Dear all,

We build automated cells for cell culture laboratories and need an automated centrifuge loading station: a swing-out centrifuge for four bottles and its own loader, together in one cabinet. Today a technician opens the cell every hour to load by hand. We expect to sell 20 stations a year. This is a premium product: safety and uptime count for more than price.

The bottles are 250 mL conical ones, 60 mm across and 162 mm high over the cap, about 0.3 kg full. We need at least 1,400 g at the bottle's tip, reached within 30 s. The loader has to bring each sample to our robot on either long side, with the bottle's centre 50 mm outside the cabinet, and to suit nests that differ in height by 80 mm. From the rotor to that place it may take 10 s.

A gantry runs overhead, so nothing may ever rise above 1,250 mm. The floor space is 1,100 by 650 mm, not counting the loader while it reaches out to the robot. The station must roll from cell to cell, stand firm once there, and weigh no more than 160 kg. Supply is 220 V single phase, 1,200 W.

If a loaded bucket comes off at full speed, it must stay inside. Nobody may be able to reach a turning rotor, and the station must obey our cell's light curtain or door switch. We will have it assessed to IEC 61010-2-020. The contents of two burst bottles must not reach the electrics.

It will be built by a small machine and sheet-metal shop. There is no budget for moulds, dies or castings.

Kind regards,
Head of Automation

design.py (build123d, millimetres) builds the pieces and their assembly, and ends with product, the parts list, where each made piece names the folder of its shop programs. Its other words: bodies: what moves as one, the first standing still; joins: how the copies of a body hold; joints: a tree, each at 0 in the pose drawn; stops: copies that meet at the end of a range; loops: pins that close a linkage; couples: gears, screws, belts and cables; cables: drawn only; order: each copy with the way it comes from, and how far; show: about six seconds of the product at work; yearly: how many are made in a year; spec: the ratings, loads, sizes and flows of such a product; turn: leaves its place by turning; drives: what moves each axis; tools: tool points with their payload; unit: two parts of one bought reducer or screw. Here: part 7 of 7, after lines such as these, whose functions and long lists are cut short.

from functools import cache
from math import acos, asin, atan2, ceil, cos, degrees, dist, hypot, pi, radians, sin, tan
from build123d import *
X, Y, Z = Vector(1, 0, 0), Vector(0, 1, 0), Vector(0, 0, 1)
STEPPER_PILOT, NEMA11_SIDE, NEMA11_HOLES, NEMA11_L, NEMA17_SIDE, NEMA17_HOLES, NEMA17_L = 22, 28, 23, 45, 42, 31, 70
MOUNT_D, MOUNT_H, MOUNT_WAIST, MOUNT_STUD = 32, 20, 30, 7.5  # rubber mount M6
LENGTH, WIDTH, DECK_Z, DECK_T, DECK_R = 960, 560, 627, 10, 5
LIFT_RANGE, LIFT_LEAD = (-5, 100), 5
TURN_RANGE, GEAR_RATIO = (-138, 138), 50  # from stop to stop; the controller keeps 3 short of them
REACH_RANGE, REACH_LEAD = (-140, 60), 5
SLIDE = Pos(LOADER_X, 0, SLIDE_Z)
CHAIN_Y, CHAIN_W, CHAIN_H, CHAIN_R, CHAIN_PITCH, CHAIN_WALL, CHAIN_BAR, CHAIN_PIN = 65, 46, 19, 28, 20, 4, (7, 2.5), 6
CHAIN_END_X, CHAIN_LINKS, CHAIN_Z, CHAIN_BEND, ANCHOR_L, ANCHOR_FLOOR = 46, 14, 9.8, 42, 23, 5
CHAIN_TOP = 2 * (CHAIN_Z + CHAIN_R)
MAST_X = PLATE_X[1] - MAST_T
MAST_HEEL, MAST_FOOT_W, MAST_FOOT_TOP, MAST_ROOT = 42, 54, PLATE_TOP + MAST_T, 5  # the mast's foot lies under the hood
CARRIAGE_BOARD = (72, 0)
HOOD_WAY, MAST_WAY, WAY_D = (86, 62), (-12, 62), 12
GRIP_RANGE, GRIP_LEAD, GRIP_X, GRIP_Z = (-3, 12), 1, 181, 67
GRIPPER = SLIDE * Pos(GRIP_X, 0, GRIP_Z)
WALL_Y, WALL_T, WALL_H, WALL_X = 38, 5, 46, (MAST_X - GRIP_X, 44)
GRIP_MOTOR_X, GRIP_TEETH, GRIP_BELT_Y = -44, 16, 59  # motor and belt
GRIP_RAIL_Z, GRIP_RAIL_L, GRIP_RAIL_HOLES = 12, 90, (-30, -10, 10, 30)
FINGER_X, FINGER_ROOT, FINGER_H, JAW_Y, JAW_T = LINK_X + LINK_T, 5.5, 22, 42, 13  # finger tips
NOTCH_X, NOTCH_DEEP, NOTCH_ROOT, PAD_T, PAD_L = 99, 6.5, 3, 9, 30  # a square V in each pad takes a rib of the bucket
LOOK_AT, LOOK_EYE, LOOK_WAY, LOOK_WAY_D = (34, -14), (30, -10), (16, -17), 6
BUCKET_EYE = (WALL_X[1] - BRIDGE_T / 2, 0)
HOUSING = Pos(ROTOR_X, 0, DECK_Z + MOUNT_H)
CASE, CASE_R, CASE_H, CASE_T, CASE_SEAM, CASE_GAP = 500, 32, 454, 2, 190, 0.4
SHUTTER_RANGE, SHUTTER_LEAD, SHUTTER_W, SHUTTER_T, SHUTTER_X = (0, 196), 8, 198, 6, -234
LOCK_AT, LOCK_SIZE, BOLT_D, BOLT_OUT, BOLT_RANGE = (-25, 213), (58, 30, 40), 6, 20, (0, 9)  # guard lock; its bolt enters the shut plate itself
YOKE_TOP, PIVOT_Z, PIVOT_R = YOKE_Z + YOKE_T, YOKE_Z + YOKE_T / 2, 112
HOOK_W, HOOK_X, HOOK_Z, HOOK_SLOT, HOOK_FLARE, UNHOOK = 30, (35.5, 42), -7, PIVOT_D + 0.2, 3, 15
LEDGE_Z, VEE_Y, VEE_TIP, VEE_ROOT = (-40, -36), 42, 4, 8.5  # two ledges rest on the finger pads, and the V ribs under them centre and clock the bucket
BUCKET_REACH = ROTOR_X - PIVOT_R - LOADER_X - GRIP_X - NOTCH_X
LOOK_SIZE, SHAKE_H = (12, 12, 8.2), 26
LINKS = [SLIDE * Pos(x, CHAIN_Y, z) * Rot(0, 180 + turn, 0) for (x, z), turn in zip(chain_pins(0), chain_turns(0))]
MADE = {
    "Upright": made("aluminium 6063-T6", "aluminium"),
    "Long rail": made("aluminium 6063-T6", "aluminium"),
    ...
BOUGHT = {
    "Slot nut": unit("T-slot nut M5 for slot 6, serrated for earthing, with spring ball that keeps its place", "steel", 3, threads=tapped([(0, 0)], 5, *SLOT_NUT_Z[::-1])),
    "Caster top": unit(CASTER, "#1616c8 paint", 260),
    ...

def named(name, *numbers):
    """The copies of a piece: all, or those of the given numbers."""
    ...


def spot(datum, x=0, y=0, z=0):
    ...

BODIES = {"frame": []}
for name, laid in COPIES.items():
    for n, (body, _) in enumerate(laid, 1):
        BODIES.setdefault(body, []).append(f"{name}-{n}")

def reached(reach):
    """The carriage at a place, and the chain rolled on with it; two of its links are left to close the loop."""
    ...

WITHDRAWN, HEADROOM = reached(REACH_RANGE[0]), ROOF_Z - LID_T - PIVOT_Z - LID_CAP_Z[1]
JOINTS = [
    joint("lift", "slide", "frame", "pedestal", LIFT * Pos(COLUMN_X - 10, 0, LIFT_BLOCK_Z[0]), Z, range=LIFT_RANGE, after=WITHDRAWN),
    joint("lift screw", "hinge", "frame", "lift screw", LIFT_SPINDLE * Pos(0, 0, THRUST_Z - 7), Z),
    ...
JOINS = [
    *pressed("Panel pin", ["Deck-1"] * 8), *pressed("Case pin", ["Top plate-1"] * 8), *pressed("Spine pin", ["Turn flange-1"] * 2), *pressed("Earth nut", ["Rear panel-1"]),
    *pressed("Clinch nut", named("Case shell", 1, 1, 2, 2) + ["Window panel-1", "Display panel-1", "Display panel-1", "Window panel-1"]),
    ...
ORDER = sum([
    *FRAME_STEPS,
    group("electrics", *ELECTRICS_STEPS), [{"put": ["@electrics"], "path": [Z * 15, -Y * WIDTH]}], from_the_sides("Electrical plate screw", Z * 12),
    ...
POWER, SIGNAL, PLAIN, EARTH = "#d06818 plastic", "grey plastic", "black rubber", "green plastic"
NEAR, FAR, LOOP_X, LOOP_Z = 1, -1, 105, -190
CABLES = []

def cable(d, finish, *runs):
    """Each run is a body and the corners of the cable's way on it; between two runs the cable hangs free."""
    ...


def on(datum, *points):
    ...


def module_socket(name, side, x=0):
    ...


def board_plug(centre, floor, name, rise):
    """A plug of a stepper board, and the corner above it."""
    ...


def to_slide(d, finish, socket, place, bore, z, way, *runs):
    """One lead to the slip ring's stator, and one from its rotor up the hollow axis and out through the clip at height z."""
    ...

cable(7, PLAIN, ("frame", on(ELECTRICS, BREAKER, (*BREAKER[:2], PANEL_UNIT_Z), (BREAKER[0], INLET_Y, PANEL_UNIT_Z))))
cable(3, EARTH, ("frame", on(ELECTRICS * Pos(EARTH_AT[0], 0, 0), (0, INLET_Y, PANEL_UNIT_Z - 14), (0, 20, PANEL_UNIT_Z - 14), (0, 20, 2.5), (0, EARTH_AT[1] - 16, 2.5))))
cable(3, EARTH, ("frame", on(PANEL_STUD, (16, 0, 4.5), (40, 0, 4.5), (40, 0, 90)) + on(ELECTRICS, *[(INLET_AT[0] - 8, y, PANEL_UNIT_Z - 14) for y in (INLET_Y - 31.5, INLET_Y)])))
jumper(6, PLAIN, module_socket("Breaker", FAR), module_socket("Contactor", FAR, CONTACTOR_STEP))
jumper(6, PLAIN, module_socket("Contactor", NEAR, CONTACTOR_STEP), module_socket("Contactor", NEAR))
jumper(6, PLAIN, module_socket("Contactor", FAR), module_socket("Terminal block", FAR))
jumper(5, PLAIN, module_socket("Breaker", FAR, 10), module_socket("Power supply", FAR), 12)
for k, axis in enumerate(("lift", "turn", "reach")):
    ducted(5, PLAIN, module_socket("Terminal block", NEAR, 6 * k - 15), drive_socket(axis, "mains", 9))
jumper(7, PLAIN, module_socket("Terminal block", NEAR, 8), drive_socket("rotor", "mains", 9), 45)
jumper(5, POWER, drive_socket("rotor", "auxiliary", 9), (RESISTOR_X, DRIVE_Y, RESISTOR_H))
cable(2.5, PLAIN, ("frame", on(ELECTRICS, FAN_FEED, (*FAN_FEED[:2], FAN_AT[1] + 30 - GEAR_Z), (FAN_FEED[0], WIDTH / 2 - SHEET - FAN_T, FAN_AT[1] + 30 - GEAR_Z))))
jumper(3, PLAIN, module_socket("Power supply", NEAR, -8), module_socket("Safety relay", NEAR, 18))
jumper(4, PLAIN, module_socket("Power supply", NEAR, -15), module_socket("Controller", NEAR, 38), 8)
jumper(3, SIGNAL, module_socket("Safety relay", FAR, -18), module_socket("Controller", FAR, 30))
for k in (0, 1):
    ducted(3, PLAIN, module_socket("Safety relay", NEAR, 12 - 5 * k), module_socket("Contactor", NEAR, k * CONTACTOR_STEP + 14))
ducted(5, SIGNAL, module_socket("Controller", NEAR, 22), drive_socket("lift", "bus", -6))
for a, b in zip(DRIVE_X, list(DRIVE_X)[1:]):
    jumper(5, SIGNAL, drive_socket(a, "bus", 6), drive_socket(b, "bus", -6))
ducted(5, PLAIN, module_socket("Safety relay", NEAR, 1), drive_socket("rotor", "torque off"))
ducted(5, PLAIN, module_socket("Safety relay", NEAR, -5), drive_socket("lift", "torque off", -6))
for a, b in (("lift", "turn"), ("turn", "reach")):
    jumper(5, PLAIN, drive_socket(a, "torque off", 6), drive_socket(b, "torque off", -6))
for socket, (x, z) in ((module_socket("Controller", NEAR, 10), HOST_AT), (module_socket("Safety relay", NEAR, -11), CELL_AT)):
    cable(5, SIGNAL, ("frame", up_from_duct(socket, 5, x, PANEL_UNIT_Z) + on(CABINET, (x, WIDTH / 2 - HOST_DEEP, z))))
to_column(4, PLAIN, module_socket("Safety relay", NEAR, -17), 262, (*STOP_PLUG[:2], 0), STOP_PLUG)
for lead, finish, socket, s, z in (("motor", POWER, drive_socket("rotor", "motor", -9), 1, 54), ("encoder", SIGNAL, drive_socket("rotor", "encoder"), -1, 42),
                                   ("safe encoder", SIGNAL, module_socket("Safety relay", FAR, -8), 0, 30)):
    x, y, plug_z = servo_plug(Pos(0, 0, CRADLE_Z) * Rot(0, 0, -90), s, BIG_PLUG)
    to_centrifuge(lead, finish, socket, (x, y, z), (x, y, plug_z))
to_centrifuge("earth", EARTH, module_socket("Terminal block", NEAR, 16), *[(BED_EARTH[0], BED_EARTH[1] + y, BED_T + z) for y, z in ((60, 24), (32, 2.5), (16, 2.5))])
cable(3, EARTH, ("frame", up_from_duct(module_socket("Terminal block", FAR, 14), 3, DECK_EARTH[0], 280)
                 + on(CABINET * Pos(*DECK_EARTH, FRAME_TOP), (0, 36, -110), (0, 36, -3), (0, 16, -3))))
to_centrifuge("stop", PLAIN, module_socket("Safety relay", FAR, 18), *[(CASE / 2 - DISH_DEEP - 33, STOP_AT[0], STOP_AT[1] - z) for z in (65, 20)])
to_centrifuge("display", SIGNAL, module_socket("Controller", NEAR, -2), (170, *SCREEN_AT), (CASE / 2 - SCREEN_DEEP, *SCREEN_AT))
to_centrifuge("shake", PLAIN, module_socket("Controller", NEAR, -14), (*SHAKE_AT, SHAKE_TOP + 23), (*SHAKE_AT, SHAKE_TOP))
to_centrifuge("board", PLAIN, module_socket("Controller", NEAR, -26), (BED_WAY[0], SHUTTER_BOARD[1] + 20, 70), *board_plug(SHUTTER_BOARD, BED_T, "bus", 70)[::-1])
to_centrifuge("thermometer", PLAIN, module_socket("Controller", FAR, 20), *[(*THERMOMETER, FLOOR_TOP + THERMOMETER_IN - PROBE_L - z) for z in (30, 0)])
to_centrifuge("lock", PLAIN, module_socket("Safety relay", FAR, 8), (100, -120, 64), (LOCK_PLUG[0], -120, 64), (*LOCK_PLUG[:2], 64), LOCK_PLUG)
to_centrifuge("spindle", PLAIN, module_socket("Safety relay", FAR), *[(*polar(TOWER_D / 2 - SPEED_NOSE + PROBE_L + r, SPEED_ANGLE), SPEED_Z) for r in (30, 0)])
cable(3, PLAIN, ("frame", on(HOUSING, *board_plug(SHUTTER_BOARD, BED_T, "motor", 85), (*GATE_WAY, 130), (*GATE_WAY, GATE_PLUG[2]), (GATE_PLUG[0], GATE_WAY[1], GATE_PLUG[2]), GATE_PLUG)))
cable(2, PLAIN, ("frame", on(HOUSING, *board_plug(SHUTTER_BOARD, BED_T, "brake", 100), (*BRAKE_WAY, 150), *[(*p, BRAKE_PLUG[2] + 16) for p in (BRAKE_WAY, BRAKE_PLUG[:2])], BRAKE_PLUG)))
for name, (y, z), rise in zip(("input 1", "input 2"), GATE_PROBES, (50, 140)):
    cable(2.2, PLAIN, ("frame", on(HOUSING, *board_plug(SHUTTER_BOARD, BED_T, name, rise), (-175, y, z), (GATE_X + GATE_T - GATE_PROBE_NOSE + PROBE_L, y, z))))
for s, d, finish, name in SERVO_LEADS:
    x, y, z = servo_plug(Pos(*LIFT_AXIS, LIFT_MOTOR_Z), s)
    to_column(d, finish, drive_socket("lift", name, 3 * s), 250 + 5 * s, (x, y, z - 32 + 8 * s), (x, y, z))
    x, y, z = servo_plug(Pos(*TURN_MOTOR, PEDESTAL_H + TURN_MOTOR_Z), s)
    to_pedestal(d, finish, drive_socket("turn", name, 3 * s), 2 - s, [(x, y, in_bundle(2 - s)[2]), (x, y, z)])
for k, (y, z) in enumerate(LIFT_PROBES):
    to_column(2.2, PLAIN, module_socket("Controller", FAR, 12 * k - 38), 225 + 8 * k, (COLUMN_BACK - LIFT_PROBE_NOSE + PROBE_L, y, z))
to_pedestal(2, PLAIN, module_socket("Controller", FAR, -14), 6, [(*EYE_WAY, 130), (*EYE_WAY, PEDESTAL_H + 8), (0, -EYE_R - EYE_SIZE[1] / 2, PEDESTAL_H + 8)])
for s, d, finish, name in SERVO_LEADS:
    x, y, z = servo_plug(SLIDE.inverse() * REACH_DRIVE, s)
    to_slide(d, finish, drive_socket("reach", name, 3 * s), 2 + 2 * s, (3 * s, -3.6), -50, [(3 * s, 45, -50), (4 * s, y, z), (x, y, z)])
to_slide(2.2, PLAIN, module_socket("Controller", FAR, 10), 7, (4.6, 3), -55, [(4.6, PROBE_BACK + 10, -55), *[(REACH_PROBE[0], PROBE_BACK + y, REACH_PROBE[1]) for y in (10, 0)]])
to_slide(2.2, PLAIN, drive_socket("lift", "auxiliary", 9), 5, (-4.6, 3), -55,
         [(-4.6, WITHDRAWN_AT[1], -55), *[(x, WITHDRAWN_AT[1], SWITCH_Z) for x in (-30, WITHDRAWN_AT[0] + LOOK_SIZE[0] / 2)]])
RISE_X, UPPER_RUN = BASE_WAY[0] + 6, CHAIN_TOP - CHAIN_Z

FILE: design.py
to_slide(4, PLAIN, module_socket("Controller", NEAR, -38), 2, (0, 4), -56, [(0, CHAIN_Y, -56), (RISE_X, CHAIN_Y, -56), (RISE_X, CHAIN_Y, CHAIN_Z), (CHAIN_END_X + 2, CHAIN_Y, CHAIN_Z)],
         *[(f"link {n}", on(place, (2, 0, 0), (CHAIN_PITCH - 2, 0, 0))) for n, place in enumerate(LINKS, 1)],
         ("carriage", on(SLIDE, (CHAIN_END_X + 2, CHAIN_Y, UPPER_RUN), (HOOD_WAY[0], CHAIN_Y, HOOD_WAY[1] + 2), *board_plug(CARRIAGE_BOARD, MAST_FOOT_TOP, "bus", HOOD_WAY[1])[::-1])))
for d, name, (y, z), way in ((3, "motor", (-14, 63), [(-62, -14, -4), (GRIP_MOTOR_X, -28, -16.5), (GRIP_MOTOR_X, WALL_Y - NEMA11_L, -16.5)]),
                             (2, "input 2", (-10, 65), [(-60, -10, -2), (-25, -12, -17), (12, 0, -17), *[(x, 0, -LOOK_SIZE[2] / 2) for x in (24, BUCKET_EYE[0] - LOOK_SIZE[0] / 2)]]),
                             (1.6, "input 1", (-10, 59), [(-60, -10, -8), (-55, -33, LOOK_WAY[1]), *[(LOOK_WAY[0], y, LOOK_WAY[1]) for y in (-33, -49)], (LOOK_AT[0] - LOOK_SIZE[0] / 2, -49, LOOK_WAY[1])])):
    cable(d, PLAIN, ("carriage", on(SLIDE, *board_plug(CARRIAGE_BOARD, MAST_FOOT_TOP, name, z), (MAST_X - 5, y, z)) + on(GRIPPER, *way)))

# The loader lifts a bucket off its pins, draws it back 25 and lowers it again; it then passes the window with 9.5 to spare at sill and lintel.
CLOSED = JAW_Y + NOTCH_DEEP - VEE_Y  # finger travel that seats the bucket's ribs in the pads
TAKE_UP = HOUSING.position.Z + PIVOT_Z + LEDGE_Z[0] - spot(GRIPPER, 0, 0, GRIP_RAIL_Z + FINGER_H / 2).Z  # lift that brings the pads up to its ledges
SWUNG, HANGING = [{f"swing {n}.turn": angle for n in range(1, 5)} for angle in (90, 0)]


def travel(start, end, seconds):
    """The carriage runs from start to end, a link of the chain at a time."""
    count = ceil(abs(end - start) / CHAIN_PITCH)
    return [{"move": reached(start + (end - start) * (k + 1) / count), "seconds": seconds / count, "steady": True} for k in range(count)]


product = {
    "name": "Side-loading centrifuge station",
    "yearly": 20,
    "pieces": {**{name: {"folder": name.lower().replace(" ", "_"), **entry} for name, entry in MADE.items()}, **BOUGHT},
    "bodies": BODIES,
    "joins": JOINS,
    "joints": JOINTS,
    "stops": [
        {"joint": "lift", "at": LIFT_RANGE[0], "between": ["Lift table-1", "Lift buffer-1"]}, {"joint": "lift", "at": LIFT_RANGE[1], "between": ["Lift block-1", "Lift buffer-1"]},
        *[{"joint": "reach", "at": end, "between": ["Nut block-1", "Slide base-1"]} for end in REACH_RANGE],
        *[{"joint": "turn", "at": end, "between": ["Turn dog-1", pin]} for end, pin in zip(TURN_RANGE, named("Turn stop pin"))],
        {"joint": "shutter", "at": SHUTTER_RANGE[0], "between": ["Shutter-1", "Centrifuge base-1"]}, {"joint": "shutter", "at": SHUTTER_RANGE[1], "between": ["Shutter carrier-1", "Chamber floor-1"]},
        *[{"joint": "lock", "at": end, "between": ["Lock bolt-1", "Guard lock-1"]} for end in BOLT_RANGE],
        *[{"joint": f"swing {n}.slide", "at": HEADROOM, "between": [f"Bottle cap-{n}", "Window lid-1"]} for n in range(1, 5)],
        {"joint": "grip", "at": GRIP_RANGE[0], "between": ["Nut link-1", "Gripper side plate-1"]}, {"joint": "grip", "at": GRIP_RANGE[1], "between": ["Grip nut-1", "Grip lead screw-1"]},
    ],
    "couples": [
        {"follows": "lift screw", "drive": "lift", "ratio": -360 / LIFT_LEAD, "between": ["Lift ball screw-1", "Lift ball nut-1"], "unit": True},
        {"follows": "turn input", "drive": "turn", "ratio": -GEAR_RATIO, "between": ["Turn gear input-1", "Turn gear output-1"], "unit": True},
        {"follows": "turn motor", "drive": "turn input", "between": ["Turn motor pulley-1", "Turn gear pulley-1"], "belt": "Turn belt-1"},
        {"follows": "reach screw", "drive": "reach", "ratio": -360 / REACH_LEAD, "between": ["Reach ball screw-1", "Reach ball nut-1"], "unit": True},
        {"follows": "reach motor", "drive": "reach screw", "between": ["Reach motor pulley-1", "Reach screw pulley-1"], "belt": "Reach belt-1"},
        {"follows": "grip screw", "drive": "grip", "ratio": -360 / GRIP_LEAD, "between": ["Grip lead screw-1", "Grip nut-1"], "unit": True},
        {"follows": "far grip", "drive": "grip screw", "ratio": -GRIP_LEAD / 360, "between": ["Grip nut-2", "Grip lead screw-1"], "unit": True},
        {"follows": "grip motor", "drive": "grip screw", "between": ["Grip motor pulley-1", "Grip screw pulley-1"], "belt": "Grip belt-1"},
        {"follows": "shutter screw", "drive": "shutter", "ratio": -360 / SHUTTER_LEAD, "between": ["Shutter lead screw-1", "Shutter nut-1"], "unit": True},
    ],
    "loops": [{"between": [f"link {CHAIN_LINKS}", "carriage"], "at": spot(SLIDE, CHAIN_END_X, CHAIN_Y, CHAIN_TOP - CHAIN_Z), "axis": Y}],
    # Lift, turn and reach are held to these peaks by their drives' torque limits, for the sake of bearings and belt; grip and shutter by their boards' current,
    # so that the finger blocks stay under 0.6 of their moment and the shutter cannot crush a finger.
    "drives": [
        # Unless the carriage is withdrawn, the lift drive keeps within 90 N of the weight that it carries, and under 50 mm/s: 18 N m on the carriage if the fingers strike.
        {"joint": "lift", "by": ["Lift motor-1", "Lift motor shaft-1"], "rated": 360, "peak": 600, "speed": 100, "brake": True},
        # The hollow gear's seals and bearings take 0.5 of the 0.93 N m that reach its input.
        {"joint": "turn", "by": ["Turn motor-1", "Turn motor shaft-1"], "rated": 20, "peak": 33, "speed": 180},
        {"joint": "reach", "by": ["Reach motor-1", "Reach motor shaft-1"], "rated": 170, "peak": 200, "speed": 250},
        {"joint": "grip", "by": ["Grip motor-1", "Grip motor shaft-1"], "rated": 35, "peak": 40, "speed": 15},
        {"joint": "shutter", "by": ["Shutter motor-1", "Shutter lead screw-1"], "rated": 45, "peak": 70, "speed": 120, "brake": True},
        {"joint": "lock", "by": ["Guard lock-1", "Lock bolt-1"], "rated": 8, "peak": 12, "speed": 100},
        # Under 600 rpm, where the buckets hang lightly on their pins, the drive brakes with no more than its rated torque.
        # It never drives with more, and the loader stands still during a run, so that the station keeps within 1,200 W.
        {"joint": "rotor", "by": ["Rotor motor-1", "Rotor motor shaft-1"], "rated": 2.4, "peak": 7.2, "speed": 4500 * 6},
    ],
    "tools": [{"on": "Finger-1", "at": spot(GRIPPER, NOTCH_X, 0, GRIP_RAIL_Z), "payload_kg": 0.7}],
    "cables": CABLES,
    "order": ORDER,
    "show": [
        *travel(0, BUCKET_REACH, 0.4),
        {"move": {"grip": CLOSED}, "seconds": 0.3},
        {"move": {"lift": UNHOOK + TAKE_UP, "swing 3.slide": UNHOOK}, "seconds": 0.4},
        {"move": {"lift": 0, "swing 3.slide": 0}, "seconds": 0.4},
        {"move": {"grip": 0}, "seconds": 0.3},
        *travel(BUCKET_REACH, REACH_RANGE[0], 0.8),
        {"move": {"turn": -90, "lift": 80, "grip": GRIP_RANGE[1], "shutter": SHUTTER_RANGE[1]}, "seconds": 1.4},
        {"move": {"lock": BOLT_RANGE[1]}, "seconds": 0.1},
        {"move": {"rotor": 360, **SWUNG}, "seconds": 0.8},
        {"move": {"rotor": 1080}, "seconds": 0.6, "steady": True},
        {"move": {"rotor": 1440, **HANGING}, "seconds": 0.8},
        {"move": {"lock": 0}, "seconds": 0.1},
        {"move": {"turn": 0, "lift": 0, "grip": 0, "shutter": 0}, "seconds": 1.4},
        *travel(REACH_RANGE[0], 0, 0.7),
    ],
    "spec": {"size": [LENGTH, WIDTH, DECK_Z + MOUNT_H + CASE_H], "grams": 130000, "volts": 220, "watts": 1200},
}
